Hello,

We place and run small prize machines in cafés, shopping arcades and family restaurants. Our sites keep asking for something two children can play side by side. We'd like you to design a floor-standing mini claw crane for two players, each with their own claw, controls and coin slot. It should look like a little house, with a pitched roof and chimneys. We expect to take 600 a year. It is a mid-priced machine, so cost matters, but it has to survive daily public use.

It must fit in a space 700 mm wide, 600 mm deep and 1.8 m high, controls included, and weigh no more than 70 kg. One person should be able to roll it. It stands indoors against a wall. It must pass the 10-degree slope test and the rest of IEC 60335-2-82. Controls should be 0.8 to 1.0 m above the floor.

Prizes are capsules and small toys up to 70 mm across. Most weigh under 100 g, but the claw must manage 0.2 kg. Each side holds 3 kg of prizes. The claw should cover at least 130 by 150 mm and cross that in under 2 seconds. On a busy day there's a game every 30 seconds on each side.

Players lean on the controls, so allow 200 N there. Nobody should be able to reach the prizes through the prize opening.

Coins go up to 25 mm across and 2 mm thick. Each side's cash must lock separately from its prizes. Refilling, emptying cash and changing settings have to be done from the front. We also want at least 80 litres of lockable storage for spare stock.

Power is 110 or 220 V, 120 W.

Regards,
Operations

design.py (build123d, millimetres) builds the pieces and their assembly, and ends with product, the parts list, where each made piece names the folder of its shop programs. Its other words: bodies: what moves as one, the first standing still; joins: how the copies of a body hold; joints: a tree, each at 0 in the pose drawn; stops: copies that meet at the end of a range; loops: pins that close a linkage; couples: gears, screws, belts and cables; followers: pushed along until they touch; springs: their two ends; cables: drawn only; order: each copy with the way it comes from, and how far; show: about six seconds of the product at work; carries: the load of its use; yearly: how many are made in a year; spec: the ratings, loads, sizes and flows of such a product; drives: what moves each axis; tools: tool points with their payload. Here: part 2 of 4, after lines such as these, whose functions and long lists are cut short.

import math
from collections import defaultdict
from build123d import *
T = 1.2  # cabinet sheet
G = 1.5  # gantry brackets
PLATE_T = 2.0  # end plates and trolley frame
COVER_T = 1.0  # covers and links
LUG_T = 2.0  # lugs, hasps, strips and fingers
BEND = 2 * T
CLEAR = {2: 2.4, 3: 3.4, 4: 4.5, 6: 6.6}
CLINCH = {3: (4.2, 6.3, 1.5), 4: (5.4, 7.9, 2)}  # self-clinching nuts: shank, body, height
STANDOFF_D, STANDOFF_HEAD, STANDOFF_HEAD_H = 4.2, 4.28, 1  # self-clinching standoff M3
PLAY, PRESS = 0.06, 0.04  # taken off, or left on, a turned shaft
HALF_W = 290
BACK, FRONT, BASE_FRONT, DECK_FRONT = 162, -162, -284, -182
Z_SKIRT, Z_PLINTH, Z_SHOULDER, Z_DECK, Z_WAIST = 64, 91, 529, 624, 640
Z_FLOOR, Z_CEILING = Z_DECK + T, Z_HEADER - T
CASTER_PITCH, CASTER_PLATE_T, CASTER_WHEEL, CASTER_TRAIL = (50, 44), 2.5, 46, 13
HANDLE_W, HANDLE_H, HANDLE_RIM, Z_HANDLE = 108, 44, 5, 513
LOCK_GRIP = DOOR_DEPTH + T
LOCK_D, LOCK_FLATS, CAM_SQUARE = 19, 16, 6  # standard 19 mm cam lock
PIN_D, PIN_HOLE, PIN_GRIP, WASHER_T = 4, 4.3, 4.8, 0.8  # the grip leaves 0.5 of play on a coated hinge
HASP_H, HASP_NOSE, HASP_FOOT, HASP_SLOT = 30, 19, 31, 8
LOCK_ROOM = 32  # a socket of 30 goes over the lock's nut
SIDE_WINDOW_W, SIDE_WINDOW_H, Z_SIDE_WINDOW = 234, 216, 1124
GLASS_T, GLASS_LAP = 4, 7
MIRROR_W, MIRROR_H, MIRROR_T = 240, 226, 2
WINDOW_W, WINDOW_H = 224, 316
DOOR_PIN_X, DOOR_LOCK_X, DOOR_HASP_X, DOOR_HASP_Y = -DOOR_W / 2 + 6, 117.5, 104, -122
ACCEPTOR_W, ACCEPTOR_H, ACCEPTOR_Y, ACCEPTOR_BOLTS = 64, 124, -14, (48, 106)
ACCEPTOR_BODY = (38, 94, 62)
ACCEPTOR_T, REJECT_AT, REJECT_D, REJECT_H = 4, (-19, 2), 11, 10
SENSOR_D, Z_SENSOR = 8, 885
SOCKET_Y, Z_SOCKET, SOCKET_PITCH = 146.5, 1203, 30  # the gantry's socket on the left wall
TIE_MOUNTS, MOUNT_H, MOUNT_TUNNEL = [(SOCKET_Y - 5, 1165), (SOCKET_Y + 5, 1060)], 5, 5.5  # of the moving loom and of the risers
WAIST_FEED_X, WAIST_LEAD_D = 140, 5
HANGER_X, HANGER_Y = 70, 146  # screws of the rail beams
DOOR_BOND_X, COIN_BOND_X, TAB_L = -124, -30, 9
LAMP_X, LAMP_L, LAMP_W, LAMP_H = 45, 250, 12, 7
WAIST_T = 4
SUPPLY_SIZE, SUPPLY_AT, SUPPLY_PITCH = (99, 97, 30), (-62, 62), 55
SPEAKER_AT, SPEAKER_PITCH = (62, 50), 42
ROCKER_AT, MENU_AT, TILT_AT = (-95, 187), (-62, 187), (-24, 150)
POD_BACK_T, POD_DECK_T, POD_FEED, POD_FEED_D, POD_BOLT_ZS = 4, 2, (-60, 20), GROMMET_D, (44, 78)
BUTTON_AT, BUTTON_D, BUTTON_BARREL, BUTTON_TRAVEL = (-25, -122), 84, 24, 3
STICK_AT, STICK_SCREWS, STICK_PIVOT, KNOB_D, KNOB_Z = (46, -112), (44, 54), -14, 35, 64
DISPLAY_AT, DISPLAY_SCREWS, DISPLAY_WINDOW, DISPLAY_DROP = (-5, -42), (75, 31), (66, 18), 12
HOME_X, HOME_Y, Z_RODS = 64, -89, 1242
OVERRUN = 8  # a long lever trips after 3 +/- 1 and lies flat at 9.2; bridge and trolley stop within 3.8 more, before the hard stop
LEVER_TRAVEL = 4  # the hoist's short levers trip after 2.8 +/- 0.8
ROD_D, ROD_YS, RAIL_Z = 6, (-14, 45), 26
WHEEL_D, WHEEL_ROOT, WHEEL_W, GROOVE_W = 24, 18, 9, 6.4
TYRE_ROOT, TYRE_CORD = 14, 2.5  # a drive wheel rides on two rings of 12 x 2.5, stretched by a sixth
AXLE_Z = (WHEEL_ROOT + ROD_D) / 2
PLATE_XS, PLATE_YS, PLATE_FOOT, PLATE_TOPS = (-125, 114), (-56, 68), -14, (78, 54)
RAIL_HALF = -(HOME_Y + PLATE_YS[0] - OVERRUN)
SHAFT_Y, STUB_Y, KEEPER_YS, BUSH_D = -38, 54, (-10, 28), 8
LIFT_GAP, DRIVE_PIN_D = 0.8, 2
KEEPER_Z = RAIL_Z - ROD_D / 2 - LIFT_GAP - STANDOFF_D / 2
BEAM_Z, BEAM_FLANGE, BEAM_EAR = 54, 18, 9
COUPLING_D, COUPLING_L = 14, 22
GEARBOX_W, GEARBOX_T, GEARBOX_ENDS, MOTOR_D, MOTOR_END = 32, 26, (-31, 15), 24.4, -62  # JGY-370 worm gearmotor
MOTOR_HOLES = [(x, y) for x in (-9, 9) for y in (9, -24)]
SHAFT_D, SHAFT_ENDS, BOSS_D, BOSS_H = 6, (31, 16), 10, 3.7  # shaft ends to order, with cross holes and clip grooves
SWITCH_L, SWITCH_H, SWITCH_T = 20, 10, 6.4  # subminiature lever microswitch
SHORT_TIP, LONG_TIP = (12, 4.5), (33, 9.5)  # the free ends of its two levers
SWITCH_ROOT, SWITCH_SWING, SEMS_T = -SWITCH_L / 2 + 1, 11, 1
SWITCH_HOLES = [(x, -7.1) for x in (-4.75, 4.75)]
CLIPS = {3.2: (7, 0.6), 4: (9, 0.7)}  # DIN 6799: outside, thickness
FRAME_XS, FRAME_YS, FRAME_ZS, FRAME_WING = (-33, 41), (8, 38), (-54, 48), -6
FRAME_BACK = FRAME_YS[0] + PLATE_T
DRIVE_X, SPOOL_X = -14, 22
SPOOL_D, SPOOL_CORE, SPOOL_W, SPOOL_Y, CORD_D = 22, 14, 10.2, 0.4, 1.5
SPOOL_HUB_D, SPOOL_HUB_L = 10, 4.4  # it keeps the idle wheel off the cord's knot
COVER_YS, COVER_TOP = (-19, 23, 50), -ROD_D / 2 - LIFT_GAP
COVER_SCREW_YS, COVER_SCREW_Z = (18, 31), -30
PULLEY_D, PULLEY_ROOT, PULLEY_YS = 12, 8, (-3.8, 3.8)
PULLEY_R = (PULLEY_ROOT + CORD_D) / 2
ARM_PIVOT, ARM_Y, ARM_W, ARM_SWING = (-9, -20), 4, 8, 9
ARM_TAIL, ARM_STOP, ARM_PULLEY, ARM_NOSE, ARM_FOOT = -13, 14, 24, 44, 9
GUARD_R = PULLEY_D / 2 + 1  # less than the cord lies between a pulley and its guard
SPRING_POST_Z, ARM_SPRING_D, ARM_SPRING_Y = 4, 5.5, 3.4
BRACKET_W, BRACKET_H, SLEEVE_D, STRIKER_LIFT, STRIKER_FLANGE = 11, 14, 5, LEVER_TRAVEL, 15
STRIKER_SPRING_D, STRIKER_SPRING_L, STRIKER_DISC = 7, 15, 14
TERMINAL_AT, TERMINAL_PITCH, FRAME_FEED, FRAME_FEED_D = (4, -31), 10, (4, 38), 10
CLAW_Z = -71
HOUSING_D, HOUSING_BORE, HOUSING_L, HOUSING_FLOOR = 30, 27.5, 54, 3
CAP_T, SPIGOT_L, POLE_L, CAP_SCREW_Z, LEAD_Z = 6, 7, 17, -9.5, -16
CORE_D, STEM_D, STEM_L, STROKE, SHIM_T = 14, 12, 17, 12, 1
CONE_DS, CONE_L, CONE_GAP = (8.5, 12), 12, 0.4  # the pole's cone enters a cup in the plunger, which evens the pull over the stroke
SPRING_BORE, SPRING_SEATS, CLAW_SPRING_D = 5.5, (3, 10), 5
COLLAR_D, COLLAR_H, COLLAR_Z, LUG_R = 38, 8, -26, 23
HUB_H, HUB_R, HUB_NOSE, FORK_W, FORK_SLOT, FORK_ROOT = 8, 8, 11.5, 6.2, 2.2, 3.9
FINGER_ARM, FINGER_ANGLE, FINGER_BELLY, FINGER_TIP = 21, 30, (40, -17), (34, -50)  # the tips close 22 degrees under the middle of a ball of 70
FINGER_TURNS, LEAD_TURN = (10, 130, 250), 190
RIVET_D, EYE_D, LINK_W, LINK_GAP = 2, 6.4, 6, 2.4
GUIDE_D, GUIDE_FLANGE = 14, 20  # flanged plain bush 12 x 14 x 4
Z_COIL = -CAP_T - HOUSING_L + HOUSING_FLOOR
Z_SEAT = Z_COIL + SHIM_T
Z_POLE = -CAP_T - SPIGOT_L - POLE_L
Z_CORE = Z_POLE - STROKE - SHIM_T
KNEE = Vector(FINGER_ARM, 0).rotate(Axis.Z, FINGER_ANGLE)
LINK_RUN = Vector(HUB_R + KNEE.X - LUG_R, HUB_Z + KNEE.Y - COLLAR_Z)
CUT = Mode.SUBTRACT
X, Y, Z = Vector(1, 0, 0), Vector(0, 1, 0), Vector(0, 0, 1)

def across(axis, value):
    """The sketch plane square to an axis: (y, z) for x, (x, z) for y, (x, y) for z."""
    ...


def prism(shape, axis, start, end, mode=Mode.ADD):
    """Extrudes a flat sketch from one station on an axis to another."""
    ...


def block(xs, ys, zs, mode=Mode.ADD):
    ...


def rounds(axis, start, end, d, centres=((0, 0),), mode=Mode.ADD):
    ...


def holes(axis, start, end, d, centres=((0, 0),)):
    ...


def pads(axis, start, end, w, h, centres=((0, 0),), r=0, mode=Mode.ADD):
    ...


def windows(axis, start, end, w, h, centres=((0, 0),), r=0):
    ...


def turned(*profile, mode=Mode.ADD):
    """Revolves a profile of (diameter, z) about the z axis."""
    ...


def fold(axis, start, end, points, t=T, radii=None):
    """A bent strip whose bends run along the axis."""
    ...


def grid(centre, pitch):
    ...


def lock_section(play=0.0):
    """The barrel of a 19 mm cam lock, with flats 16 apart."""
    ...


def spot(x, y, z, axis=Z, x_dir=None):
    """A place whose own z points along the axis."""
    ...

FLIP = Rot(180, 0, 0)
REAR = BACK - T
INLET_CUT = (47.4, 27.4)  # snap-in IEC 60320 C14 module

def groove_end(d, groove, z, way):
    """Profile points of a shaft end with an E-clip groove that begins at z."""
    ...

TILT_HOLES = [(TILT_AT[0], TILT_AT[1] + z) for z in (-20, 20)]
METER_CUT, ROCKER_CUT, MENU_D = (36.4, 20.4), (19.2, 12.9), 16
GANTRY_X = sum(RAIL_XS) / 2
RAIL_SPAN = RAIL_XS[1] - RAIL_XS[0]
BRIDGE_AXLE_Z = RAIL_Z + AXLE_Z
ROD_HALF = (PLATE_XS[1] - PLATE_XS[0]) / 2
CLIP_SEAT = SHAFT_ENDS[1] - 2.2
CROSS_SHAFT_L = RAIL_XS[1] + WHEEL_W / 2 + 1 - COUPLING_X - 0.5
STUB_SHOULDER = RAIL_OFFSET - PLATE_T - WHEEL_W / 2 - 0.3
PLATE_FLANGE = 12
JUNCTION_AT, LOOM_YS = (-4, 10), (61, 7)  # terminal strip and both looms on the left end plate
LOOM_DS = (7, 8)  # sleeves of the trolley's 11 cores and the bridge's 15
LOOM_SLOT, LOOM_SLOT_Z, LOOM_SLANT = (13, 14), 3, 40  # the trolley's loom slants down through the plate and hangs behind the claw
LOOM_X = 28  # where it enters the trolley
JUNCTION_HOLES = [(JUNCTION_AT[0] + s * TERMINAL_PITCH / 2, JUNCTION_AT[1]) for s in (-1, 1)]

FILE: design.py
TIE_D, TIE_REACH, TIE_ZS = 3, 5.5, (-1, -48)  # holes for the ties that relieve the looms
TIE_YS = (LOOM_YS[1] - TIE_REACH, LOOM_YS[1] + TIE_REACH)


def switch_place(lever, tip, way, up, face):
    """The place of a microswitch that stands on a face: this lever ends at the tip, rises toward way and is pressed against up."""
    origin = Vector(*tip) - way * lever[0] - up * lever[1] + face * (SWITCH_T / 2)
    return Plane(origin, x_dir=way, z_dir=way.cross(up)).location, face


def switch_screws(switches):
    """Where the screws of these switches enter the face they stand on."""
    return [(place * Pos(*hole)).position - face * (SWITCH_T / 2) for place, face in switches for hole in SWITCH_HOLES]


LEVER_HANG = LONG_TIP[0] + SWITCH_L / 2 + 1
BRIDGE_SWITCHES = [switch_place(LONG_TIP, (0, y + side * OVERRUN, PLATE_TOPS[0] - LEVER_HANG), -Z, Y * side, X) for side, y in zip((-1, 1), PLATE_YS)]


def make_rail_beam():
    """Hangs under the ceiling; its ears carry the rails and stop the bridge."""
    w, top = RAIL_SPAN / 2 + BEAM_EAR, Z_CEILING - Z_RODS
    with BuildPart() as part:
        fold("x", -w + 4, w - 4, [(-G, BEAM_Z), (-G, top), (BEAM_FLANGE - G, top)], G)
        pads("y", -G, 0, 2 * BEAM_EAR + 6, BEAM_Z + 30 - RAIL_Z + BEAM_EAR, [(side * (RAIL_SPAN / 2 - 3), (BEAM_Z + 30 + RAIL_Z - BEAM_EAR) / 2) for side in (-1, 1)], 3)
        holes("y", -G, 0, CLEAR[3], [(side * RAIL_SPAN / 2, RAIL_Z) for side in (-1, 1)])
        with BuildSketch(across("z", top)):
            with Locations(*[(x, RAIL_HALF - HANGER_Y) for x in (-HANGER_X, HANGER_X)]):
                SlotCenterToCenter(2 * abs(GANTRY_X), CLEAR[4])
        extrude(amount=-G, mode=CUT)
    return part.part


RAIL_THREAD, RAIL_DRILL = 8, 11


def make_rail():
    with BuildPart() as part:
        rounds("z", -RAIL_HALF, RAIL_HALF, ROD_D)
        chamfer(part.edges().filter_by(GeomType.CIRCLE), 0.3)
        for side in (-1, 1):
            holes("z", side * RAIL_HALF, side * (RAIL_HALF - RAIL_THREAD), 3)  # tapped M3
            holes("z", side * RAIL_HALF, side * (RAIL_HALF - RAIL_DRILL), 2.5)
    return part.part


STUD_L, STUD_RELIEF = 8, (3, 1.2)


def stud_end(z, way):
    """Profile points of an M4 stud with its relief, from a shoulder at z."""
    d, w = STUD_RELIEF
    return [(d, z), (d, z + way * w), (4, z + way * w), (4, z + way * (STUD_L - 0.5)), (3, z + way * STUD_L), (0, z + way * STUD_L)]


def make_bridge_rod():
    with BuildPart() as part:
        turned(*stud_end(-ROD_HALF, -1)[::-1], (ROD_D, -ROD_HALF), (ROD_D, ROD_HALF), *stud_end(ROD_HALF, 1))
    return part.part


def end_plate(side, top):
    """The inner face lies on x = 0, and the foot is folded outward."""
    skin = (0, side * PLATE_T)
    fold("y", *PLATE_YS, [(0, top), (0, PLATE_FOOT), (side * PLATE_FLANGE, PLATE_FOOT)], PLATE_T)
    holes("x", *skin, 4.1, [*[(y, 0) for y in ROD_YS], (STUB_Y, BRIDGE_AXLE_Z)])
    holes("x", *skin, STANDOFF_D, [(y, KEEPER_Z) for y in KEEPER_YS])


def make_left_end_plate():
    with BuildPart() as part:
        end_plate(-1, PLATE_TOPS[0])
        block((0, -PLATE_FLANGE), (ROD_YS[0] - 11, TIE_YS[1] + 3), (PLATE_FOOT, PLATE_FOOT + 2 * PLATE_T + 2), CUT)
        holes("x", -PLATE_T, 0, TIE_D, [(y, TIE_ZS[0]) for y in TIE_YS])
        windows("x", -PLATE_T, 0, *LOOM_SLOT, [(LOOM_YS[0] + (LOOM_DS[0] - LOOM_SLOT[0]) / 2, LOOM_SLOT_Z)], 3)
        holes("x", -PLATE_T, 0, BOSS_D + 0.3, [(SHAFT_Y, BRIDGE_AXLE_Z)])
        holes("x", -PLATE_T, 0, CLEAR[3], [(SHAFT_Y + y, BRIDGE_AXLE_Z + z) for y, z in MOTOR_HOLES])
        holes("x", -PLATE_T, 0, 2, JUNCTION_HOLES + [(p.Y, p.Z) for p in switch_screws(BRIDGE_SWITCHES)])  # tapped M2
    return part.part


def make_right_end_plate():
    with BuildPart() as part:
        end_plate(1, PLATE_TOPS[1])
        holes("x", 0, PLATE_T, BUSH_D, [(SHAFT_Y, BRIDGE_AXLE_Z)])
    return part.part


def make_motor_cover():
    """Hides the bridge motor from the player; z = 0 is the motor's shaft."""
    w, low = GEARBOX_W / 2, MOTOR_END - 2
    with BuildPart() as part:
        fold("z", low, -12, [(-GEARBOX_T + 1, -w - 2 * COVER_T), (COVER_T, -w - 2 * COVER_T), (COVER_T, w)], COVER_T)
        with BuildSketch(Plane.YZ):
            Polygon((-4, low), (w, low), (w, GEARBOX_ENDS[0] - 2), align=None)
        extrude(amount=2 * COVER_T, both=True, mode=CUT)
        holes("x", 0, COVER_T, CLEAR[3], [p for p in MOTOR_HOLES if p[1] < 0])
    return part.part


def bar(length, d, edge=0.4):
    return [(0, 0), (d - 2 * edge, 0), (d, edge), (d, length - edge), (d - 2 * edge, length), (0, length)]


CROSS_SHAFT_PIN = CROSS_SHAFT_L - 1 - WHEEL_W / 2


def make_cross_shaft():
    with BuildPart() as part:
        turned(*bar(CROSS_SHAFT_L, SHAFT_D))
        holes("y", -SHAFT_D, SHAFT_D, DRIVE_PIN_D, [(0, CROSS_SHAFT_PIN)])
    return part.part


COUPLING_SCREWS = (-6, 6)


def make_coupling():
    with BuildPart() as part:
        rounds("z", -COUPLING_L / 2, COUPLING_L / 2, COUPLING_D)
        chamfer(part.edges().filter_by(GeomType.CIRCLE), 0.4)
        holes("z", -COUPLING_L / 2, COUPLING_L / 2, SHAFT_D)
        holes("x", 0, COUPLING_D / 2, 3, [(0, z) for z in COUPLING_SCREWS])  # tapped M3
    return part.part


STUB_D, STUB_JOURNAL = 10, SHAFT_D
STUB_CLIP = STUB_SHOULDER + WHEEL_W + 0.6


def make_stub_axle():
    with BuildPart() as part:
        turned(*stud_end(0, -1)[::-1], (STUB_D, 0), (STUB_D, STUB_SHOULDER), (STUB_JOURNAL, STUB_SHOULDER), *groove_end(STUB_JOURNAL, 4, STUB_CLIP, 1))
    return part.part


RUNNING_BORE = SHAFT_D + 0.1


def make_idle_wheel():
    with BuildPart() as part:
        rounds("z", -WHEEL_W / 2, WHEEL_W / 2, WHEEL_D)
        chamfer(part.edges().filter_by(GeomType.CIRCLE), 0.4)
        Torus(WHEEL_ROOT / 2 + GROOVE_W / 2, GROOVE_W / 2, mode=CUT)
        holes("z", -WHEEL_W / 2, WHEEL_W / 2, RUNNING_BORE)
    return part.part


def bobbin(d, root, width, gap):
    """A flanged drum that a spring pin through its root holds on a 6 mm shaft."""
    rounds("z", -width / 2, width / 2, d)
    chamfer(edges().filter_by(GeomType.CIRCLE), 0.4)
    turned((root, -gap / 2), (d, -gap / 2), (d, gap / 2), (root, gap / 2), mode=CUT)
    holes("z", -width / 2, width / 2, SHAFT_D)
    holes("x", -root / 2, root / 2, DRIVE_PIN_D)


def make_drive_wheel():
    with BuildPart() as part:
        bobbin(WHEEL_D, TYRE_ROOT, WHEEL_W, GROOVE_W)
    return part.part


# ---------------------------------------------------------------- trolley

PLATE_Y = FRAME_YS[0]
SPOOL_GAP, SPOOL_ANCHOR = 7, (0, 8.5)
STRIKER_TOP = FRAME_ZS[0] + BRACKET_H + STRIKER_LIFT
STRIKER_HUB_D, STRIKER_HUB_H = 7, 1
ARM_DROP = (ARM_NOSE - 2) * math.sin(math.radians(ARM_SWING))
TROLLEY_SWITCHES = [
    switch_place(LONG_TIP, (FRAME_XS[0] - COVER_T - OVERRUN, PLATE_Y, FRAME_ZS[1] - LEVER_HANG), -Z, -X, -Y),  # left limit
    switch_place(LONG_TIP, (FRAME_XS[1] + COVER_T + OVERRUN, PLATE_Y, FRAME_ZS[1] - LEVER_HANG), -Z, X, -Y),  # right limit
]
HOIST_SWITCHES = [
    switch_place(SHORT_TIP, (-STRIKER_HUB_D / 2 - 0.5, PLATE_Y, STRIKER_TOP + STRIKER_HUB_H), X, Z, -Y),  # claw up
    switch_place(SHORT_TIP, (ARM_PIVOT[0] + ARM_NOSE - 3, PLATE_Y, ARM_PIVOT[1] - ARM_FOOT - ARM_DROP + LEVER_TRAVEL), X, Z, -Y),  # cord slack
]
FRAME_POSTS = [(PULLEY_R, 0), ARM_PIVOT, (ARM_PIVOT[0] + ARM_STOP, ARM_PIVOT[1]), (ARM_PIVOT[0] + ARM_TAIL, SPRING_POST_Z), (PULLEY_R, GUARD_R + STANDOFF_D / 2)]
POST_LENGTHS, ARM_POST_L = (14, 8, 8, 10, 14), 10  # standoffs of top pulley, arm pivot, arm stop, spring and cord guard; and of the arm's pulley
COVER_HOLES = [(y, COVER_SCREW_Z) for y in COVER_SCREW_YS]
TERMINAL_HOLES = [(TERMINAL_AT[0], TERMINAL_AT[1] + s * TERMINAL_PITCH / 2) for s in (-1, 1)]
CLAW_TIE = (-23, FRAME_ZS[0] + PLATE_T + TIE_D / 2)  # a tie through this hole and round the frame's edge holds the claw's lead


def make_trolley_frame():
    (left, right), (front, rear) = FRAME_XS, FRAME_YS
    skin = (front, FRAME_BACK)
    with BuildPart() as part:
        fold("z", FRAME_ZS[0], FRAME_WING, [(left, rear), (left, front), (right, front), (right, rear)], PLATE_T)
        block((left + 2 * PLATE_T, right - 2 * PLATE_T), skin, (FRAME_WING, FRAME_WING + PLATE_T))
        block(FRAME_XS, skin, (FRAME_WING + PLATE_T, FRAME_ZS[1]))
        holes("y", *skin, BOSS_D + 0.3, [(x, AXLE_Z) for x in (DRIVE_X, SPOOL_X)])
        holes("y", *skin, CLEAR[3], [(c + x, AXLE_Z + z) for c in (DRIVE_X, SPOOL_X) for x, z in MOTOR_HOLES])
        holes("y", *skin, STANDOFF_D, FRAME_POSTS)
        holes("y", *skin, FRAME_FEED_D, [FRAME_FEED])
        holes("y", *skin, TIE_D, [CLAW_TIE])
        holes("y", *skin, 2, TERMINAL_HOLES + [(p.X, p.Z) for p in switch_screws(TROLLEY_SWITCHES + HOIST_SWITCHES)])  # tapped M2
        holes("x", left, right, CLINCH[3][0], COVER_HOLES)
    return part.part


def trolley_cover(face, end, screw):
    """Its top edge passes just under a bridge rod and keeps the trolley on it; the butting ends keep both covers from tilting."""
    left, right = FRAME_XS[0] - COVER_T, FRAME_XS[1] + COVER_T
    fold("z", FRAME_ZS[0], COVER_TOP, [(left, end), (left, face), (right, face), (right, end)], COVER_T)
    holes("x", left, right, CLEAR[3], [screw])


def make_trolley_cover():
    with BuildPart() as part:
        trolley_cover(COVER_YS[0], COVER_YS[1], COVER_HOLES[0])
    return part.part


def make_trolley_back():
    with BuildPart() as part:
        trolley_cover(COVER_YS[2], COVER_YS[1] + 0.4, COVER_HOLES[1])
        holes("y", COVER_YS[2] - COVER_T, COVER_YS[2], TIE_D, [(LOOM_X + s * TIE_REACH, TIE_ZS[1]) for s in (-1, 1)])
    return part.part


def make_spool():
    """The cord is knotted outside the front flange, in the open beside the hub; the drum takes the lift and one and a half spare turns."""
    front = -SPOOL_W / 2
    with BuildPart() as part:
        bobbin(SPOOL_D, SPOOL_CORE, SPOOL_W, SPOOL_GAP)
        rounds("z", front, front - SPOOL_HUB_L, SPOOL_HUB_D)
        holes("z", front, front - SPOOL_HUB_L, SHAFT_D)
        holes("z", front, -SPOOL_GAP / 2, CORD_HOLE, [SPOOL_ANCHOR])
    return part.part


PULLEY_BORE, PULLEY_GROOVE = STANDOFF_D + 0.1, 2.4


def make_cord_pulley():
    with BuildPart() as part:
        rounds("z", *PULLEY_YS, PULLEY_D)
        chamfer(part.edges().filter_by(GeomType.CIRCLE), 0.3)
        turned((PULLEY_ROOT, -PULLEY_GROOVE / 2), (PULLEY_D, -PULLEY_GROOVE / 2), (PULLEY_D, PULLEY_GROOVE / 2), (PULLEY_ROOT, PULLEY_GROOVE / 2), mode=CUT)
        holes("z", *PULLEY_YS, PULLEY_BORE)
    return part.part


ARM_BUSH_D, ARM_BUSH_FLANGE, ARM_BUSH_Y = 6, 8, 2.2


def make_slack_arm():
    """The taut cord holds it up; a post in its slot stops it both ways, and a tab under its pulley keeps a slack cord in the groove."""
    drop = ARM_STOP * math.sin(math.radians(ARM_SWING))
    with BuildPart() as part:
        with BuildSketch():
            with Locations(((ARM_TAIL - 3 + ARM_NOSE) / 2, 0)):
                RectangleRounded(ARM_NOSE - ARM_TAIL + 3, ARM_W, 2)
            with Locations((ARM_NOSE - 3, (ARM_W / 2 - ARM_FOOT) / 2)):
                RectangleRounded(6, ARM_FOOT + ARM_W / 2, 2)
            Circle(5.2)
            with Locations((ARM_STOP, drop / 2)):
                Circle(6)
                SlotOverall(drop + STANDOFF_D, STANDOFF_D + 0.6, rotation=90, mode=CUT)
        extrude(amount=G)
        fold("x", ARM_PULLEY - 3, ARM_PULLEY + 3, [(0, 0), (-GUARD_R - G, 0), (-GUARD_R - G, ARM_Y + G - PULLEY_YS[0])], G)
        holes("z", 0, G, ARM_BUSH_D)
        holes("z", 0, G, STANDOFF_D, [(ARM_PULLEY, 0)])
        holes("z", 0, G, 2, [(ARM_TAIL, 0)])
    return part.part


def make_arm_bush():
    flange, length = PLATE_Y - ARM_Y - G - 0.1, PLATE_Y - ARM_BUSH_Y - 0.1
    with BuildPart() as part:
        d = ARM_BUSH_D + PRESS
        turned((PULLEY_BORE, -flange), (ARM_BUSH_FLANGE, -flange), (ARM_BUSH_FLANGE, 0), (d, 0), (d, length - flange - 0.3), (d - 0.6, length - flange), (PULLEY_BORE, length - flange))
    return part.part


def coil_spring(d, wire, length):
    with BuildPart() as part:
        rounds("z", 0, length, d)
        holes("z", 0, length, d - 2 * wire)
    return part.part


ARM_SPRING_WIRE, STRIKER_SPRING_WIRE, CLAW_SPRING_WIRE = 0.5, 0.5, 0.35
ARM_HOOK_Z = ARM_PIVOT[1] + ARM_SPRING_WIRE
ARM_SPRING_L = SPRING_POST_Z + STANDOFF_D / 2 + ARM_SPRING_WIRE - ARM_HOOK_Z
CLAW_SPRING_L = STROKE + SHIM_T + sum(SPRING_SEATS)


def make_arm_spring():
    return coil_spring(ARM_SPRING_D, ARM_SPRING_WIRE, ARM_SPRING_L)


def make_striker_spring():
    return coil_spring(STRIKER_SPRING_D, STRIKER_SPRING_WIRE, STRIKER_SPRING_L)


def make_claw_spring():
    return coil_spring(CLAW_SPRING_D, CLAW_SPRING_WIRE, CLAW_SPRING_L)


def make_striker_bracket():
    with BuildPart() as part:
        fold("x", -BRACKET_W / 2, BRACKET_W / 2, [(-5, 0), (PLATE_Y, 0), (PLATE_Y, BRACKET_H), (-5, BRACKET_H)], G)
        holes("z", 0, BRACKET_H, SLEEVE_D)
    return part.part


STRIKER_BORE, STRIKER_SEAT, STRIKER_FLANGE_T = 2.5, 4.5, 3
STRIKER_PROFILE = [
    (STRIKER_SEAT - 0.5, STRIKER_TOP + STRIKER_FLANGE_T), (STRIKER_SEAT + PRESS, STRIKER_TOP + STRIKER_FLANGE_T - 0.4), (STRIKER_SEAT + PRESS, STRIKER_TOP),
    (SLEEVE_D - PLAY, STRIKER_TOP), (SLEEVE_D - PLAY, FRAME_ZS[0] - STRIKER_SPRING_L), (STRIKER_DISC, FRAME_ZS[0] - STRIKER_SPRING_L),
]


def make_striker():
    """The cord runs through it; the rising claw lifts its flange off the top switch."""
    with BuildPart() as part:
        turned((0, STRIKER_TOP + STRIKER_FLANGE_T), *STRIKER_PROFILE, (STRIKER_DISC, CLAW_Z), (0, CLAW_Z))
        holes("z", CLAW_Z, STRIKER_TOP + STRIKER_FLANGE_T, STRIKER_BORE)
    return part.part


def make_striker_flange():
    with BuildPart() as part:
        rounds("z", STRIKER_HUB_H, STRIKER_FLANGE_T, STRIKER_FLANGE)
        chamfer(part.edges().sort_by(Axis.Z)[-1], 0.3)
        rounds("z", 0, STRIKER_HUB_H, STRIKER_HUB_D)
        holes("z", 0, STRIKER_FLANGE_T, STRIKER_SEAT)
    return part.part


# ---------------------------------------------------------------- claw

SPIGOT_D, BARREL_D, KNOT_D, CORD_HOLE, KNOT_Z, LEAD_HOLE = HOUSING_BORE - PLAY, HOUSING_D - PLAY, 4, 2, -4, 4.5


def radial_holes(d, z, inner, turns):
    for turn in turns:
        with BuildSketch(Plane((0, 0, z), z_dir=X.rotate(Axis.Z, turn)).offset(inner)) as sketch:
            Circle(d / 2)
        extrude(sketch.sketch, amount=COLLAR_D / 2 - inner, mode=CUT)


def make_claw_housing():
    low = -CAP_T - HOUSING_L
    with BuildPart() as part:
        turned((HOUSING_BORE, -CAP_T), (BARREL_D, -CAP_T), (BARREL_D, low + 1), (BARREL_D - 2, low), (GUIDE_D, low), (GUIDE_D, Z_COIL), (HOUSING_BORE, Z_COIL))
        radial_holes(CLEAR[3], CAP_SCREW_Z, HOUSING_BORE / 2 - 2, FINGER_TURNS)
        radial_holes(LEAD_HOLE, LEAD_Z, HOUSING_BORE / 2 - 2, [LEAD_TURN])
    return part.part


CAP_THREAD, CAP_DRILL = 5, 7
POLE_PROFILE = [(CONE_DS[0], Z_POLE), (CONE_DS[1], Z_POLE + CONE_L), (CORE_D, Z_POLE + CONE_L)]
CUP_PROFILE = [(CONE_DS[1] + CONE_GAP, Z_CORE + CONE_L), (CONE_DS[0] + CONE_GAP, Z_CORE)]


def make_claw_cap():
    """Its cone is the solenoid's fixed pole; the cord's knot and the spring sit inside."""
    spigot = -CAP_T - SPIGOT_L
    with BuildPart() as part:
        turned((0, 0), (HOUSING_D - 4, 0), (HOUSING_D, -2), (HOUSING_D, -CAP_T), (SPIGOT_D, -CAP_T), (SPIGOT_D, spigot + 0.4), (SPIGOT_D - 0.8, spigot), (CORE_D, spigot), *POLE_PROFILE[::-1], (0, Z_POLE))
        holes("z", Z_POLE, Z_POLE + SPRING_SEATS[0], SPRING_BORE)
        holes("z", Z_POLE, KNOT_Z, KNOT_D)
        holes("z", KNOT_Z, 0, CORD_HOLE)
        radial_holes(3, CAP_SCREW_Z, SPIGOT_D / 2 - CAP_THREAD, FINGER_TURNS)  # tapped M3
        radial_holes(2.5, CAP_SCREW_Z, SPIGOT_D / 2 - CAP_DRILL, FINGER_TURNS)
    return part.part


def make_plunger():
    """It slides and rests in a plastic bush: on bare steel the field would hold it down."""
    low, rim = Z_SEAT - STEM_L, Z_CORE + CONE_L
    with BuildPart() as part:
        turned((0, Z_CORE), *CUP_PROFILE[::-1], (CORE_D - 0.6, rim), (CORE_D, rim - 0.3), (CORE_D, Z_SEAT), (STEM_D - PLAY, Z_SEAT), (STEM_D - PLAY, low + 0.4), (STEM_D - PLAY - 0.8, low), (0, low))
        holes("z", Z_CORE - SPRING_SEATS[1], Z_CORE, SPRING_BORE)
        holes("z", low, low + RAIL_THREAD, 3)  # tapped M3
        holes("z", low, low + RAIL_DRILL, 2.5)
    return part.part


def pivot_holes(d, radius):
    for turn in (0, 120, 240):
        with BuildSketch(Plane(X.rotate(Axis.Z, turn) * radius, z_dir=Y.rotate(Axis.Z, turn))) as sketch:
            Circle(d / 2)
        extrude(sketch.sketch, amount=FORK_W / 2, both=True, mode=CUT)


def hub_star():
    with BuildSketch() as star:
        with PolarLocations(0, 3):
            Rectangle(HUB_NOSE, FORK_W, align=(Align.MIN, Align.CENTER))
        fillet([v for v in star.vertices() if Vector(v).length < HUB_R], 3.5)
    return star.sketch


def make_hub():
    star = hub_star()
    with BuildPart() as part:
        with BuildSketch():
            add(star)
            with PolarLocations(HUB_NOSE + 2, 3):
                SlotOverall(2 * (HUB_NOSE + 2 - FORK_ROOT), FORK_SLOT, mode=CUT)
            Circle(CLEAR[3] / 2, mode=CUT)
        extrude(amount=HUB_H / 2, both=True)
        pivot_holes(RIVET_D, HUB_R)
    return part.part


PIVOT_HOLE = RIVET_D + 0.1


def make_collar():
    """Three set screws hold it; raised on the housing, it opens the claw wider, and the tips close less."""
    with BuildPart() as part:
        with BuildSketch() as ring:
            Circle(COLLAR_D / 2)
            with PolarLocations(0, 3):
                Rectangle(LUG_R + 3, LUG_T, align=(Align.MIN, Align.CENTER))
            fillet([v for v in ring.vertices() if Vector(v).length < LUG_R], 1.6)
            Circle(HOUSING_D / 2, mode=CUT)
        extrude(amount=COLLAR_H / 2, both=True)
        pivot_holes(PIVOT_HOLE, LUG_R)
        radial_holes(3, 0, HOUSING_D / 2 - 2, (60, 180, 300))  # tapped M3
    return part.part


def make_finger():
    """Pivots in the hub at the origin, and hangs on its links at the knee."""
    belly, tip = Vector(*FINGER_BELLY), Vector(*FINGER_TIP)
    spine = Edge.make_three_point_arc(KNEE, belly, tip)
    rims = [[p + (p - spine.arc_center).normalized() * side * w / 2 for p, w in ((KNEE, 4.6), (belly, 3.4), (tip, 2.4))] for side in (1, -1)]
    with BuildPart() as part:
        with BuildSketch():
            with BuildLine():
                ThreePointArc(*rims[0])
                ThreePointArc(rims[0][2], tip + spine % 1 * 1.2, rims[1][2])
                ThreePointArc(*rims[1])
                Line(rims[1][0], rims[0][0])
            make_face()
            with Locations(KNEE / 2):
                Rectangle(FINGER_ARM, 4.6, rotation=FINGER_ANGLE)
            with Locations((0, 0), KNEE):
                Circle(EYE_D / 2)
                Circle(PIVOT_HOLE / 2, mode=CUT)
        extrude(amount=LUG_T / 2, both=True)
    return part.part


def make_link():
    length = LINK_RUN.length
    with BuildPart() as part:
        with BuildSketch():
            with Locations((length / 2, 0)):
                SlotCenterToCenter(length, LINK_W)
        extrude(amount=COVER_T)
        holes("z", 0, COVER_T, RIVET_D, [(0, 0), (length, 0)])
    return part.part


# ---------------------------------------------------------------- standard parts

HEADS = {"ISO7045": {2: (4, 1.6), 3: (5.6, 2.4), 4: (8, 3.1), 6: (12, 4.6)}, "ISO7380": {3: (5.7, 1.65), 4: (7.6, 2.2), 6: (10.5, 3.3)}}


def make_screw(norm, d, length):
    head, high = HEADS[norm][d]
    with BuildPart() as part:
        turned((0, -length), (0.78 * d, -length), (d, 0.11 * d - length), (d, 0), (head, 0), (head, 0.2 * high), (0.85 * head, 0.6 * high), (0.5 * head, high), (0, high))
        with BuildSketch(across("z", high)):
            if norm == "ISO7380":
                RegularPolygon(d / 3, 6, major_radius=False)
            else:
                Rectangle(d, d / 5)
                Rectangle(d / 5, d)
        extrude(amount=-0.6 * high, mode=CUT)
    return part.part


def make_sems_screw():
    """M2 x 10 with captive spring and flat washers; z = 0 lies under the washers."""
    with BuildPart() as part:
        with Locations((0, 0, SEMS_T)):
            add(make_screw("ISO7045", 2, 10))
        rounds("z", 0, SEMS_T, 4.4)
    return part.part


BOLT_NECK, BOLT_L = 3, 12


def make_carriage_bolt():
    """M4, with a smooth head and a square neck."""
    with BuildPart() as part:
        turned((0, -BOLT_L), (3.1, -BOLT_L), (4, 0.45 - BOLT_L), (4, 0), (8, 0), (8, 0.4), (6.6, 1.3), (3.6, 2), (0, 2))
        pads("z", -BOLT_NECK, 0, 4, 4)
    return part.part


def make_stud(d, length):
    return revolved((0, 0), (d, 0), *bar(length, d)[3:])


def hexagon(flats, high, bore):
    with BuildPart() as part:
        with BuildSketch():
            RegularPolygon(flats / 2, 6, major_radius=False)
            Circle(bore / 2, mode=CUT)
        extrude(amount=high)
    return part.part


def ring(bore, outside, high):
    with BuildPart() as part:
        turned((bore, 0), (outside, 0), (outside, high), (bore, high))
    return part.part


def revolved(*profile):
    with BuildPart() as part:
        turned(*profile)
    return part.part


def make_set_screw():
    with BuildPart() as part:
        turned((0, -4), (2.3, -4), (3, -3.64), (3, 0), (0, 0))
        with BuildSketch():
            RegularPolygon(0.75, 6, major_radius=False)
        extrude(amount=-1.5, mode=CUT)
    return part.part


def make_nyloc_nut():
    """ISO 10511 M4."""
    with BuildPart() as part:
        with BuildSketch():
            RegularPolygon(3.5, 6, major_radius=False)
        extrude(amount=3.2)
        rounds("z", 3.2, 5, 6.6)
        holes("z", 0, 5, 4)
    return part.part


def make_spring_pin(length):
    """ISO 8752, as driven home."""
    bore, d = DRIVE_PIN_D - 0.8, DRIVE_PIN_D + 2 * PRESS
    return revolved((bore, -length / 2), (d, -length / 2), (d, length / 2), (bore, length / 2))


def make_earth_tab():
    """A 6.3 mm flat terminal on a foot for two spot welds."""
    with BuildPart() as part:
        block((-0.4, 0.4), (-3.15, 3.15), (0, TAB_L))
        block((-3, 3), (-8, 8), (0, 0.8))
    return part.part


BUSH_FOOT = 0.8


def make_weld_bush():
    """A tapped stud for capacitor-discharge welding, as high as the glass is thick; it leaves no mark outside."""
    return revolved((0, 0), (7.5, 0), (7.5, BUSH_FOOT), (6, BUSH_FOOT), (6, GLASS_T), (3, GLASS_T), (3, BUSH_FOOT), (0, BUSH_FOOT))


def make_clinch_nut(d):
    shank, body, high = CLINCH[d]
    return revolved((d, -0.9), (shank, -0.9), (shank, 0), (body, 0), (body, high), (d, high))


def make_standoff(length):
    """Its knurled head is pressed flush into the sheet."""
    return revolved((3, 0), (STANDOFF_HEAD, 0), (STANDOFF_HEAD, STANDOFF_HEAD_H), (STANDOFF_D, STANDOFF_HEAD_H), (STANDOFF_D, length), (3, length))


def make_clip(groove):
    outside, t = CLIPS[groove]
    with BuildPart() as part:
        with BuildSketch():
            Circle(outside / 2)
            Circle(groove / 2, mode=CUT)
            Polygon((0, 0), (outside, -0.45 * outside), (outside, 0.45 * outside), align=None, mode=CUT)
        extrude(amount=t)
    return part.part


def make_rivet(grip):
    return revolved((0, 1.2), (2, 0.9), (3.5, 0), (RIVET_D, 0), (RIVET_D, -grip), (3.5, -grip), (2, -grip - 0.9), (0, -grip - 1.2))


def make_hinge_pin():
    return revolved((0, 1), (7, 1), (7, 0), (PIN_D, 0), *groove_end(PIN_D, 3.2, -PIN_GRIP, -1))


def make_grommet(d, t=T):
    return revolved((d - 4, -1.5), (d + 3, -1.5), (d + 3, 0), (d, 0), (d, t), (d + 3, t), (d + 3, t + 1.5), (d - 4, t + 1.5))


def make_pod_bush():
    """Lines the lead's way through the panel and the pod's back."""
    bore, rim, seat, length = POD_FEED_D - 4, POD_FEED_D + 3, POD_FEED_D + 2 * PRESS, T + POD_BACK_T + 1.5
    return revolved((bore, -1.5), (rim, -1.5), (rim, 0), (seat, 0), (seat, length), (bore, length))


def snap_body(w, h, depth, rim, high):
    """A flanged body for a cut-out, with two barbs that catch behind the sheet."""
    pads("z", 0, high, w + 2 * rim, h + 2 * rim, r=2)
    pads("z", -depth, 0, w, h)
    with BuildSketch(Plane.YZ) as barbs:
        Polygon((-h / 2 - 0.6, -T), (-h / 2, -T - 4), (h / 2, -T - 4), (h / 2 + 0.6, -T), align=None)
    extrude(barbs.sketch, amount=w / 5, both=True)


# ---------------------------------------------------------------- bought units

CASTER_AXLE = (0, -CASTER_TRAIL, CASTER_WHEEL / 2 - Z_SKIRT)

def make_caster_plate():
    with BuildPart() as part:
        pads("z", -CASTER_PLATE_T, 0, CASTER_PITCH[0] + 14, CASTER_PITCH[1] + 14, r=6)
        holes("z", -CASTER_PLATE_T, 0, CLEAR[6], grid((0, 0), CASTER_PITCH))
        turned((0, -CASTER_PLATE_T), (42, -CASTER_PLATE_T), (42, -7), (8, -7), (8, -13.1), (14, -13.1), (14, -15), (0, -15))
    return part.part


def make_caster_fork():
    _, y, z = CASTER_AXLE
    with BuildPart() as part:
        turned((8.1, -7), (40, -7), (40, -13), (8.1, -13))
        with BuildSketch() as cheek:
            Polygon((13, -13), (y - 12, -13), (y - 7, z), (y + 7, z), align=None)
            with Locations((y, z)):
                Circle(7)
        for side in (-1, 1):
            prism(cheek.sketch, "x", side * 12, side * 14.5)
        block((-14.5, 14.5), (y - 12, -10), (-13, -10.5))
        rounds("x", -17, 17, 6, [(y, z)])
        fold("x", -9, 9, [(y - 11, -10.5), (y - 24, -10.5), (y - 32, -20)], 2)  # brake pedal
    return part.part


def make_caster_wheel():
    with BuildPart() as part:
        rounds("z", -11.7, 11.7, CASTER_WHEEL)
        fillet(part.edges().filter_by(GeomType.CIRCLE), 4)
        holes("z", -12, 12, 6.1)
    return part.part


def make_handle():
    w, h = HANDLE_W - 2 * HANDLE_RIM, HANDLE_H - 2 * HANDLE_RIM
    with BuildPart() as part:
        snap_body(w, h, 20, HANDLE_RIM, 2)
        windows("z", -18, 2, w - 4, h - 4, r=3)
    return part.part


LOCK_BARREL, CAM_T, LOCK_NUT_T, PLUG_D = 16, 2, 3.5, 12
CAM_Z = -LOCK_GRIP - 0.8  # room for two coats of powder and the scatter of the bends


def make_lock_body(head, high):
    with BuildPart() as part:
        turned((0, 0), (head, 0), (head, high / 3), (PLUG_D + 4, high), (0, high))
        prism(lock_section(), "z", -LOCK_BARREL, 0)
        holes("z", -LOCK_BARREL, high, PLUG_D + 0.1)
        holes("z", high - 2, high, PLUG_D + 2.1)
    return part.part


def make_lock_plug(high):
    with BuildPart() as part:
        turned((0, high), (PLUG_D + 2, high), (PLUG_D + 2, high - 1.9), (PLUG_D, high - 1.9), (PLUG_D, -LOCK_BARREL - 0.1), (PLUG_D + 2, -LOCK_BARREL - 0.1), (PLUG_D + 2, CAM_Z), (0, CAM_Z))
        pads("z", CAM_Z - CAM_T + 0.2, CAM_Z, CAM_SQUARE, CAM_SQUARE)
        holes("z", CAM_Z - CAM_T, CAM_Z + 7, 4)
        windows("z", high - 8, high, 1.8, 7)
    return part.part


def make_lock_cam(reach):
    with BuildPart() as part:
        with BuildSketch():
            with Locations((reach / 2 - 4, 0)):
                RectangleRounded(reach + 8, 16, 6)
            Rectangle(CAM_SQUARE + 0.1, CAM_SQUARE + 0.1, mode=CUT)
        extrude(amount=-CAM_T)
    return part.part


def make_side_pane():
    with BuildPart() as part:
        pads("z", 0, GLASS_T, SIDE_WINDOW_W + 2 * GLASS_LAP, SIDE_WINDOW_H + 2 * GLASS_LAP, r=3)
    return part.part


def make_door_pane():
    with BuildPart() as part:
        pads("z", 0, GLASS_T, WINDOW_W + 2 * GLASS_LAP - 2, WINDOW_H + 2 * GLASS_LAP, r=3)
        holes("z", 0, GLASS_T, LOCK_ROOM, [(DOOR_LOCK_X, 0)])
        windows("z", 0, GLASS_T, 32, HASP_H + 6, [(WINDOW_W / 2, DOOR_HASP_Y)], 4)
    return part.part


def make_mirror():
    with BuildPart() as part:
        pads("z", 0, MIRROR_T, MIRROR_W, MIRROR_H, r=3)
    return part.part


def make_lamp():
    with BuildPart() as part:
        pads("z", 0, LAMP_H, LAMP_W, LAMP_L)
        fillet(part.edges().filter_by(Axis.Y).group_by(Axis.Z)[-1], 4)
    return part.part


def make_waist_light():
    w, y = HALF_W + WAIST_T, FRONT - WAIST_T
    with BuildPart() as part:
        fold("z", 0, Z_WAIST - Z_DECK, [(-w, REAR), (-w, y), (w, y), (w, REAR)], WAIST_T, [BEND, BEND])
        rounds("y", FRONT, FRONT + 5, WAIST_LEAD_D, [(WAIST_FEED_X, (Z_WAIST - Z_DECK) / 2)])  # moulded sleeve of its lead
    return part.part


LEVER_AT, ACCEPTOR_RECESS = (-5, -6), 1.5


def acceptor_stem(at, mode=Mode.ADD):
    """Button and lever each pass through the face on a square stem, whose head lies in a recess behind it."""
    pads("z", 0, ACCEPTOR_T, 5, 5, [at], mode=mode)
    rounds("z", 0, ACCEPTOR_RECESS, 8, [at], mode)


def acceptor_ears(mode=Mode.ADD):
    """The face clamps these ears of the body to the door."""
    pads("z", 0, ACCEPTOR_RECESS, 30, 6, [(0, side * (ACCEPTOR_BODY[1] / 2 + 2)) for side in (-1, 1)], mode=mode)


def make_acceptor_face():
    with BuildPart() as part:
        pads("z", 0, ACCEPTOR_T, ACCEPTOR_W, ACCEPTOR_H, r=5)
        chamfer(part.edges().group_by(Axis.Z)[-1], 1)
        pads("z", ACCEPTOR_T, ACCEPTOR_T + 2, 10, 38, [(3, 38)], 4)
        rounds("z", ACCEPTOR_T, ACCEPTOR_T + 3, 11, [(18, -30)])
        holes("z", ACCEPTOR_T + 1, ACCEPTOR_T + 3, 6, [(18, -30)])
        windows("z", 0, ACCEPTOR_T, 4.3, 4.3, grid((0, 0), ACCEPTOR_BOLTS))
        windows("z", 0, ACCEPTOR_T + 2, 2.6, 27, [(3, 32)])  # coins to 25 x 2
        windows("z", 0, ACCEPTOR_T, 5, 30, [(5, -20)])  # rejected coins
        acceptor_ears(CUT)
        for at in (REJECT_AT, LEVER_AT):
            acceptor_stem(at, CUT)
    return part.part


def make_acceptor_button():
    """Pressed to clear a jammed coin."""
    with BuildPart() as part:
        rounds("z", ACCEPTOR_T, ACCEPTOR_T + REJECT_H, REJECT_D, [REJECT_AT])
        fillet(part.edges().sort_by(Axis.Z)[-1], 2)
        acceptor_stem(REJECT_AT)
    return part.part


def make_acceptor_body():
    w, h, depth = ACCEPTOR_BODY
    with BuildPart() as part:
        pads("z", -depth, 0, w, h)
        block((-w / 2, -6), (10, h / 2), (-depth, -14), CUT)
        block((-12, -6), (14, 40), (-46, -20))  # sample coin holder
        block((1.7, 4.3), (18.5, 45.5), (-50, 0), CUT)
        block((1.7, 4.3), (-h / 2, 45.5), (-54, -26), CUT)
        acceptor_ears()
    return part.part


def make_acceptor_lever():
    with BuildPart() as part:
        with BuildSketch(across("z", ACCEPTOR_T)):
            Polygon((-14, -12), (2, -16), (2, 0), (12, 13), (12, 18), (-5, 18), (-2, 9), align=None)
        extrude(amount=7)
        acceptor_stem(LEVER_AT)
    return part.part


def make_stick_base():
    with BuildPart() as part:
        pads("z", -7, -5, STICK_SCREWS[0] + 10, STICK_SCREWS[1] + 10, r=4)
        pads("z", -36, -7, 44, 44, r=3)
        holes("z", -7, -5, CLEAR[3], grid((0, 0), STICK_SCREWS))
        with Locations((0, 0, STICK_PIVOT)):
            Sphere(8.05, mode=CUT)
        turned((0, -5), (14, -5), (12, STICK_PIVOT), (19, -36), (0, -36), mode=CUT)
    return part.part


def make_stick():
    with BuildPart() as part:
        turned((0, -34), (8, -34), (8, KNOB_Z - 30), (6, KNOB_Z - 30), (6, KNOB_Z - 20), (0, KNOB_Z - 20))
        with Locations((0, 0, STICK_PIVOT)):
            Sphere(8)
    return part.part


def make_knob():
    r = KNOB_D / 2
    with BuildPart() as part:
        with BuildSketch(Plane.XZ):
            with BuildLine():
                ball = CenterArc((0, KNOB_Z), r, 90, -120)
                neck = TangentArc(ball @ 1, (8, KNOB_Z - 30), tangent=ball % 1)
                Polyline(neck @ 1, (3, KNOB_Z - 30), (3, KNOB_Z - 18), (0, KNOB_Z - 18), ball @ 0)
            make_face()
        revolve(axis=Axis.Z)
    return part.part


def make_button_body():
    with BuildPart() as part:
        turned((0, 4), (BUTTON_D - 8, 4), (BUTTON_D - 8, 10), (BUTTON_D - 4, 10), (BUTTON_D, 6), (BUTTON_D, 0), (BUTTON_BARREL, 0), (BUTTON_BARREL, -28), (0, -28))
        pads("z", -50, -28, 11, 20)
        holes("z", -20, 4, 14.2)
    return part.part


def make_button_dome():
    r, low = BUTTON_D / 2 - 4.2, 4 + BUTTON_TRAVEL
    with BuildPart() as part:
        with BuildSketch(Plane.XZ):
            with BuildLine():
                crown = TangentArc((0, 27), (r, 11), tangent=(1, 0))
                Polyline(crown @ 1, (r, low), (7, low), (7, -14), (0, -14), crown @ 0)
            make_face()
        revolve(axis=Axis.Z)
    return part.part


def make_display():
    with BuildPart() as part:
        pads("z", -1.6, 0, DISPLAY_SCREWS[0] + 5, DISPLAY_SCREWS[1] + 5)
        pads("z", 0, 8, 69, 24)
        pads("z", -7, -1.6, 40, 16)
        holes("z", -1.6, 0, 3.2, grid((0, 0), DISPLAY_SCREWS))
    return part.part


def make_supply():
    w, h, high = SUPPLY_SIZE
    with BuildPart() as part:
        pads("z", 0, high, w, h)
        block((-w / 2, -w / 2 + 14), (-h / 2, h / 2), (12, high), CUT)
        block((-w / 2 + 1, -w / 2 + 13), (-25, 25), (12, 22))  # covered terminals
        windows("z", high - 1, high, 3, 60, [(x, 0) for x in range(-24, 44, 8)])
        holes("z", 0, 5, 3, [(x, 0) for x in (-SUPPLY_PITCH / 2, SUPPLY_PITCH / 2)])
    return part.part


def make_speaker():
    with BuildPart() as part:
        pads("z", 0, 4, SPEAKER_PITCH + 10, SPEAKER_PITCH + 10, r=5)
        turned((0, 4), (48, 4), (30, 13), (32, 13), (32, 22), (0, 22))
        turned((0, 0), (44, 0), (14, 9), (0, 7), mode=CUT)
        holes("z", 0, 4, CLEAR[3], grid((0, 0), (SPEAKER_PITCH, SPEAKER_PITCH)))
    return part.part


def make_tilt_switch():
    with BuildPart() as part:
        pads("z", 0, 5, 16, 52, r=2)
        pads("z", 5, 14, 14, 4, [(0, 13), (0, -13)])
        rounds("y", -11, 11, 2, [(0, 9.5)])
        rounds("y", -11, -3, 6, [(0, 9.5)])
        holes("z", 0, 5, 3, [(0, z - TILT_AT[1]) for _, z in TILT_HOLES])
    return part.part


def make_meter():
    with BuildPart() as part:
        snap_body(METER_CUT[0] - 0.4, METER_CUT[1] - 0.4, 40, 2, 2)
        windows("z", 1.5, 2, 24, 6)
    return part.part


def make_inlet():
    with BuildPart() as part:
        snap_body(INLET_CUT[0] - 0.4, INLET_CUT[1] - 0.4, 28, 2.5, 2.5)
        windows("z", -14, 2.5, 17, 24, [(-12, 0)], 2)
        pads("z", -14, -2, 2, 4, [(-14, -7), (-14, 7), (-10, 0)])
        windows("z", 2, 2.5, 7, 24, [(2.5, 0)])  # fuse drawer
        pads("z", 2.5, 5.5, 10, 18, [(15, 0)], 1)  # main switch
    return part.part


def make_rocker():
    with BuildPart() as part:
        snap_body(ROCKER_CUT[0] - 0.2, ROCKER_CUT[1] - 0.2, 11, 1, 2)
        pads("z", -17, -11, 0.8, 4.8, [(-3.5, 0), (3.5, 0)])
        pads("z", 2, 3.5, 16, 10)
    return part.part


def make_menu_button():
    return revolved((0, 5), (10, 5), (10, 2), (MENU_D + 3, 2), (MENU_D + 3, 0), (MENU_D, 0), (MENU_D, -T), (MENU_D + 0.8, -T), (MENU_D - 1, -5), (MENU_D - 1, -16), (0, -16))


def make_sensor():
    return revolved((0, 1), (SENSOR_D + 3, 1), (SENSOR_D + 3, 0), (SENSOR_D, 0), (SENSOR_D, -T), (SENSOR_D + 0.8, -T), (SENSOR_D - 1, -5), (SENSOR_D - 1, -9), (0, -9))


MOTOR_THREAD = 6


def make_gearmotor():
    """The gearbox lies between z = 0 and z = -26, with feet on both faces that are tapped to order; the motor hangs toward -y."""
    low, high = GEARBOX_ENDS
    feet = MOTOR_HOLES
    with BuildPart() as part:
        pads("z", -GEARBOX_T + 2, -2, GEARBOX_W, high - low, [(0, (low + high) / 2)], 3)
        rounds("z", -GEARBOX_T, 0, 7, feet)
        rounds("z", -GEARBOX_T - BOSS_H, BOSS_H, BOSS_D)
        rounds("y", MOTOR_END, low, MOTOR_D, [(0, -GEARBOX_T / 2)])
        holes("z", -GEARBOX_T - BOSS_H, BOSS_H, SHAFT_D + 0.06)
        holes("z", -MOTOR_THREAD, 0, 3, feet)
        holes("z", -GEARBOX_T, MOTOR_THREAD - GEARBOX_T, 3, feet)
        holes("z", -GEARBOX_T / 2 - 3.1, -GEARBOX_T / 2 + 3.1, 20.4)
    return part.part


def make_motor_shaft(pins):
    """The double-ended output shaft with its worm wheel; it is cross-drilled only where a pin drives a wheel or the spool."""
    mid, long_seat = -GEARBOX_T / 2, SHAFT_ENDS[0] - 2.2
    wheel = [(SHAFT_D, mid - 3), (20, mid - 3), (20, mid + 3), (SHAFT_D, mid + 3)]
    with BuildPart() as part:
        turned(*groove_end(SHAFT_D, 4, -GEARBOX_T - CLIP_SEAT, -1)[::-1], *wheel, *groove_end(SHAFT_D, 4, long_seat, 1))
        holes("y", -SHAFT_D, SHAFT_D, DRIVE_PIN_D, [(0, FRAME_BACK - y) for y in pins])
    return part.part


def make_switch():
    with BuildPart() as part:
        pads("z", -SWITCH_T / 2, SWITCH_T / 2, SWITCH_L, SWITCH_H, [(0, -SWITCH_H / 2)])
        pads("z", -1.4, 1.4, 0.6, 3, [(x, -SWITCH_H - 1.5) for x in (-8, 0, 8)])
        holes("z", -SWITCH_T / 2, SWITCH_T / 2, CLEAR[2], SWITCH_HOLES)
    return part.part


def make_switch_lever(x, y):
    with BuildPart() as part:
        with BuildSketch():
            Polygon((SWITCH_ROOT, 0), (x, y - 0.3), (x, y), (SWITCH_ROOT, 0.3), align=None)
        extrude(amount=2, both=True)
    return part.part


def make_terminal_strip():
    with BuildPart() as part:
        pads("z", 0, 10, 9, 30, [(0, -6)])
        for d, floor in ((CLEAR[2], 0), (4.8, SWITCH_T)):
            holes("z", floor, 10, d, [(0, s * TERMINAL_PITCH / 2) for s in (-1, 1)])
    return part.part


SOCKET_FOOT, SOCKET_BODY = 2, 20


def make_harness_socket():
    with BuildPart() as part:
        pads("z", 0, SOCKET_FOOT, SOCKET_BODY, SOCKET_PITCH + 10, r=2)
        pads("z", SOCKET_FOOT, 17, SOCKET_BODY, SOCKET_BODY, r=1)
        holes("z", 0, SOCKET_FOOT, CLEAR[3], [(0, s * SOCKET_PITCH / 2) for s in (-1, 1)])
    return part.part


def make_tie_mount():
    with BuildPart() as part:
        pads("z", 0, MOUNT_H, 10, 16, r=1)
        holes("z", 0, SOCKET_FOOT, CLEAR[3])
        holes("z", SOCKET_FOOT, MOUNT_H, 6.2)
        windows("x", -5, 5, 2.6, 1.6, [(MOUNT_TUNNEL, MOUNT_H / 2)])
    return part.part


TYRE_SPREAD = (GROOVE_W - TYRE_CORD) / 2


def make_tyre():
    """Two of them lie against a drive wheel's flanges, with the rod between them."""
    with BuildPart() as part:
        Torus((TYRE_ROOT + TYRE_CORD) / 2, (TYRE_CORD + PRESS) / 2)
    return part.part


def make_coil():
    top, outside = -CAP_T - SPIGOT_L, HOUSING_BORE - 0.3
    return revolved((CORE_D + 0.3, top), (outside, top), (outside, top - 1), (outside - 1, top - 1), (outside - 1, Z_SEAT + 1), (outside, Z_SEAT + 1), (outside, Z_COIL), (GUIDE_FLANGE + 0.4, Z_COIL), (GUIDE_FLANGE + 0.4, Z_SEAT), (CORE_D + 0.3, Z_SEAT))


def make_plunger_bush():
    bore, seat, low = STEM_D + 0.03, GUIDE_D + 2 * PRESS, Z_COIL - HOUSING_FLOOR
    return revolved((bore, Z_SEAT), (GUIDE_FLANGE, Z_SEAT), (GUIDE_FLANGE, Z_COIL), (seat, Z_COIL), (seat, low), (bore, low))


def make_lead_bush():
    return revolved((3.2, 2), (7, 2), (7, 0), (LEAD_HOLE + 2 * PRESS, 0), (LEAD_HOLE + 2 * PRESS, -1.4), (3.2, -1.4))


# ---------------------------------------------------------------- where each copy goes, and in which order

places, bodies = defaultdict(list), defaultdict(list, frame=[])
joins, joints, stops, loops, couples, followers, springs, drives, tools, cables = ([] for _ in range(10))


class Bench:
    """A sub-assembly: it notes the place, body, join and way in of each copy. Places and ways are given from its origin."""

    def __init__(self, name, origin=Location(), body="frame"):
        self.name, self.origin, self.body, self.steps = name, origin, body, []

    def point(self, *p):
        return [round(v, 4) for v in (self.origin * Pos(*p)).position]

    def way(self, v):
        return [round(a - b, 4) for a, b in zip(self.point(v), self.point(0, 0, 0))]

    def put(self, piece, *spots, way=None, travel=20, body=None, to=(), join="weld", along=False, **step):
        """Each copy comes in along its own z unless a way is given; along: in the same step as the copy before."""
        names = []
        for place in spots or [Location()]:
            places[piece].append(self.origin * place)
            name = f"{piece}-{len(places[piece])}"
            bodies[body or self.body].append(name)
            joins.extend([name, other, join] for other in ([to] if isinstance(to, str) else to))
            come = self.way(way or Plane(place).z_dir)
            if along or (names and (step or self.steps[-1].get("from") == come)):
                self.steps[-1]["put"].append(name)
            else:
                self.steps.append({"put": [name], **(step or {"from": come, "travel": travel})})
            names.append(name)
        return names[0] if len(names) == 1 else names

    def take(self, other, way=Z, travel=20, **step):
        """Brings in what was built on another bench."""
        self.steps += [{"group": other.name, "steps": other.steps}, {"put": ["@" + other.name], **(step or {"from": self.way(way), "travel": travel})}]

    def joint(self, name, kind, on, at, axis, **more):
        joints.append({"name": name, "type": kind, "on": on, "moves": name, "at": self.point(at), "axis": self.way(axis), **more})

    def clinch(self, size, sheet, *spots):
        return self.put(f"Clinch nut M{size}", *spots, travel=6, to=sheet, join="press")  # nuts, studs and standoffs clinch the sheet into a groove

    def tab(self, sheet, *spots, **step):
        return self.put("Earth tab", *spots, travel=6, to=sheet, **step)

    def clip(self, groove, place, way, body=None):
        """An E-clip in the groove that begins at this place, pushed on from the side."""
        plane = Plane(place)
        return self.put(f"E-clip {groove}", Plane(plane.origin + plane.z_dir * 0.025, x_dir=-way, z_dir=plane.z_dir).location, way=way, travel=8, body=body)

    def pin(self, place, way, **step):
        self.put("Hinge pin", place, travel=8, **step)
        self.clip(3.2, place * Pos(0, 0, -PIN_GRIP) * FLIP, way)

    def lock(self, name, x, y, turn, size="Lock", high=4):
        """A cam lock in this door. It gives the step that fits the cam."""
        place, seat = Pos(x, y), Pos(x, y, CAM_Z) * Rot(0, 0, turn)
        barrel = self.put(f"{size} body", place, travel=25)
        plug = self.put(f"{size} plug", place, body=name, along=True)
        self.put("Lock nut", Pos(x, y, -T) * FLIP * Rot(0, 0, 90 - turn))
        self.joint(name, "hinge", self.body, Vector(x, y), Z, range=[0, 90], holds_by=[barrel, plug])

        def fit_cam(bench, *path):
            at, way_in = bench.origin.inverse() * self.origin * seat, {"path": path} if path else {"way": -Z}
            bench.put(f"{size} cam", at, body=name, **way_in)
            bench.put("Screw M4x8", at * Pos(0, 0, -CAM_T) * FLIP, body=name, **way_in)

        return fit_cam

    def switches(self, pieces, names, switches, origin=Location()):
        """Gives the joint and the copy of each lever."""
        levers = []
        for name, (place, face) in zip(names, switches):
            case = self.put(pieces[0], origin * place, way=face, travel=10)
            levers.append((name, self.put(pieces[1], origin * place, body=name, along=True)))
            self.joint(name, "hinge", self.body, (origin * place * Pos(SWITCH_ROOT, 0)).position, -Plane(place).z_dir, range=[0, SWITCH_SWING], holds_by=[case, levers[-1][1]])
            self.put("Sems screw", *[origin * spot(*(p + face * SWITCH_T), face) for p in switch_screws([(place, face)])], travel=10)
        return levers


SHORT_SWITCH, LONG_SWITCH = ("Limit switch", "Switch lever"), ("Travel switch", "Travel lever")


def press(levers, by):
    """Each switch's own spring holds its lever against what presses it."""
    followers.extend({"joint": joint, "between": [lever, other], "toward": -1} for (joint, lever), other in zip(levers, by))
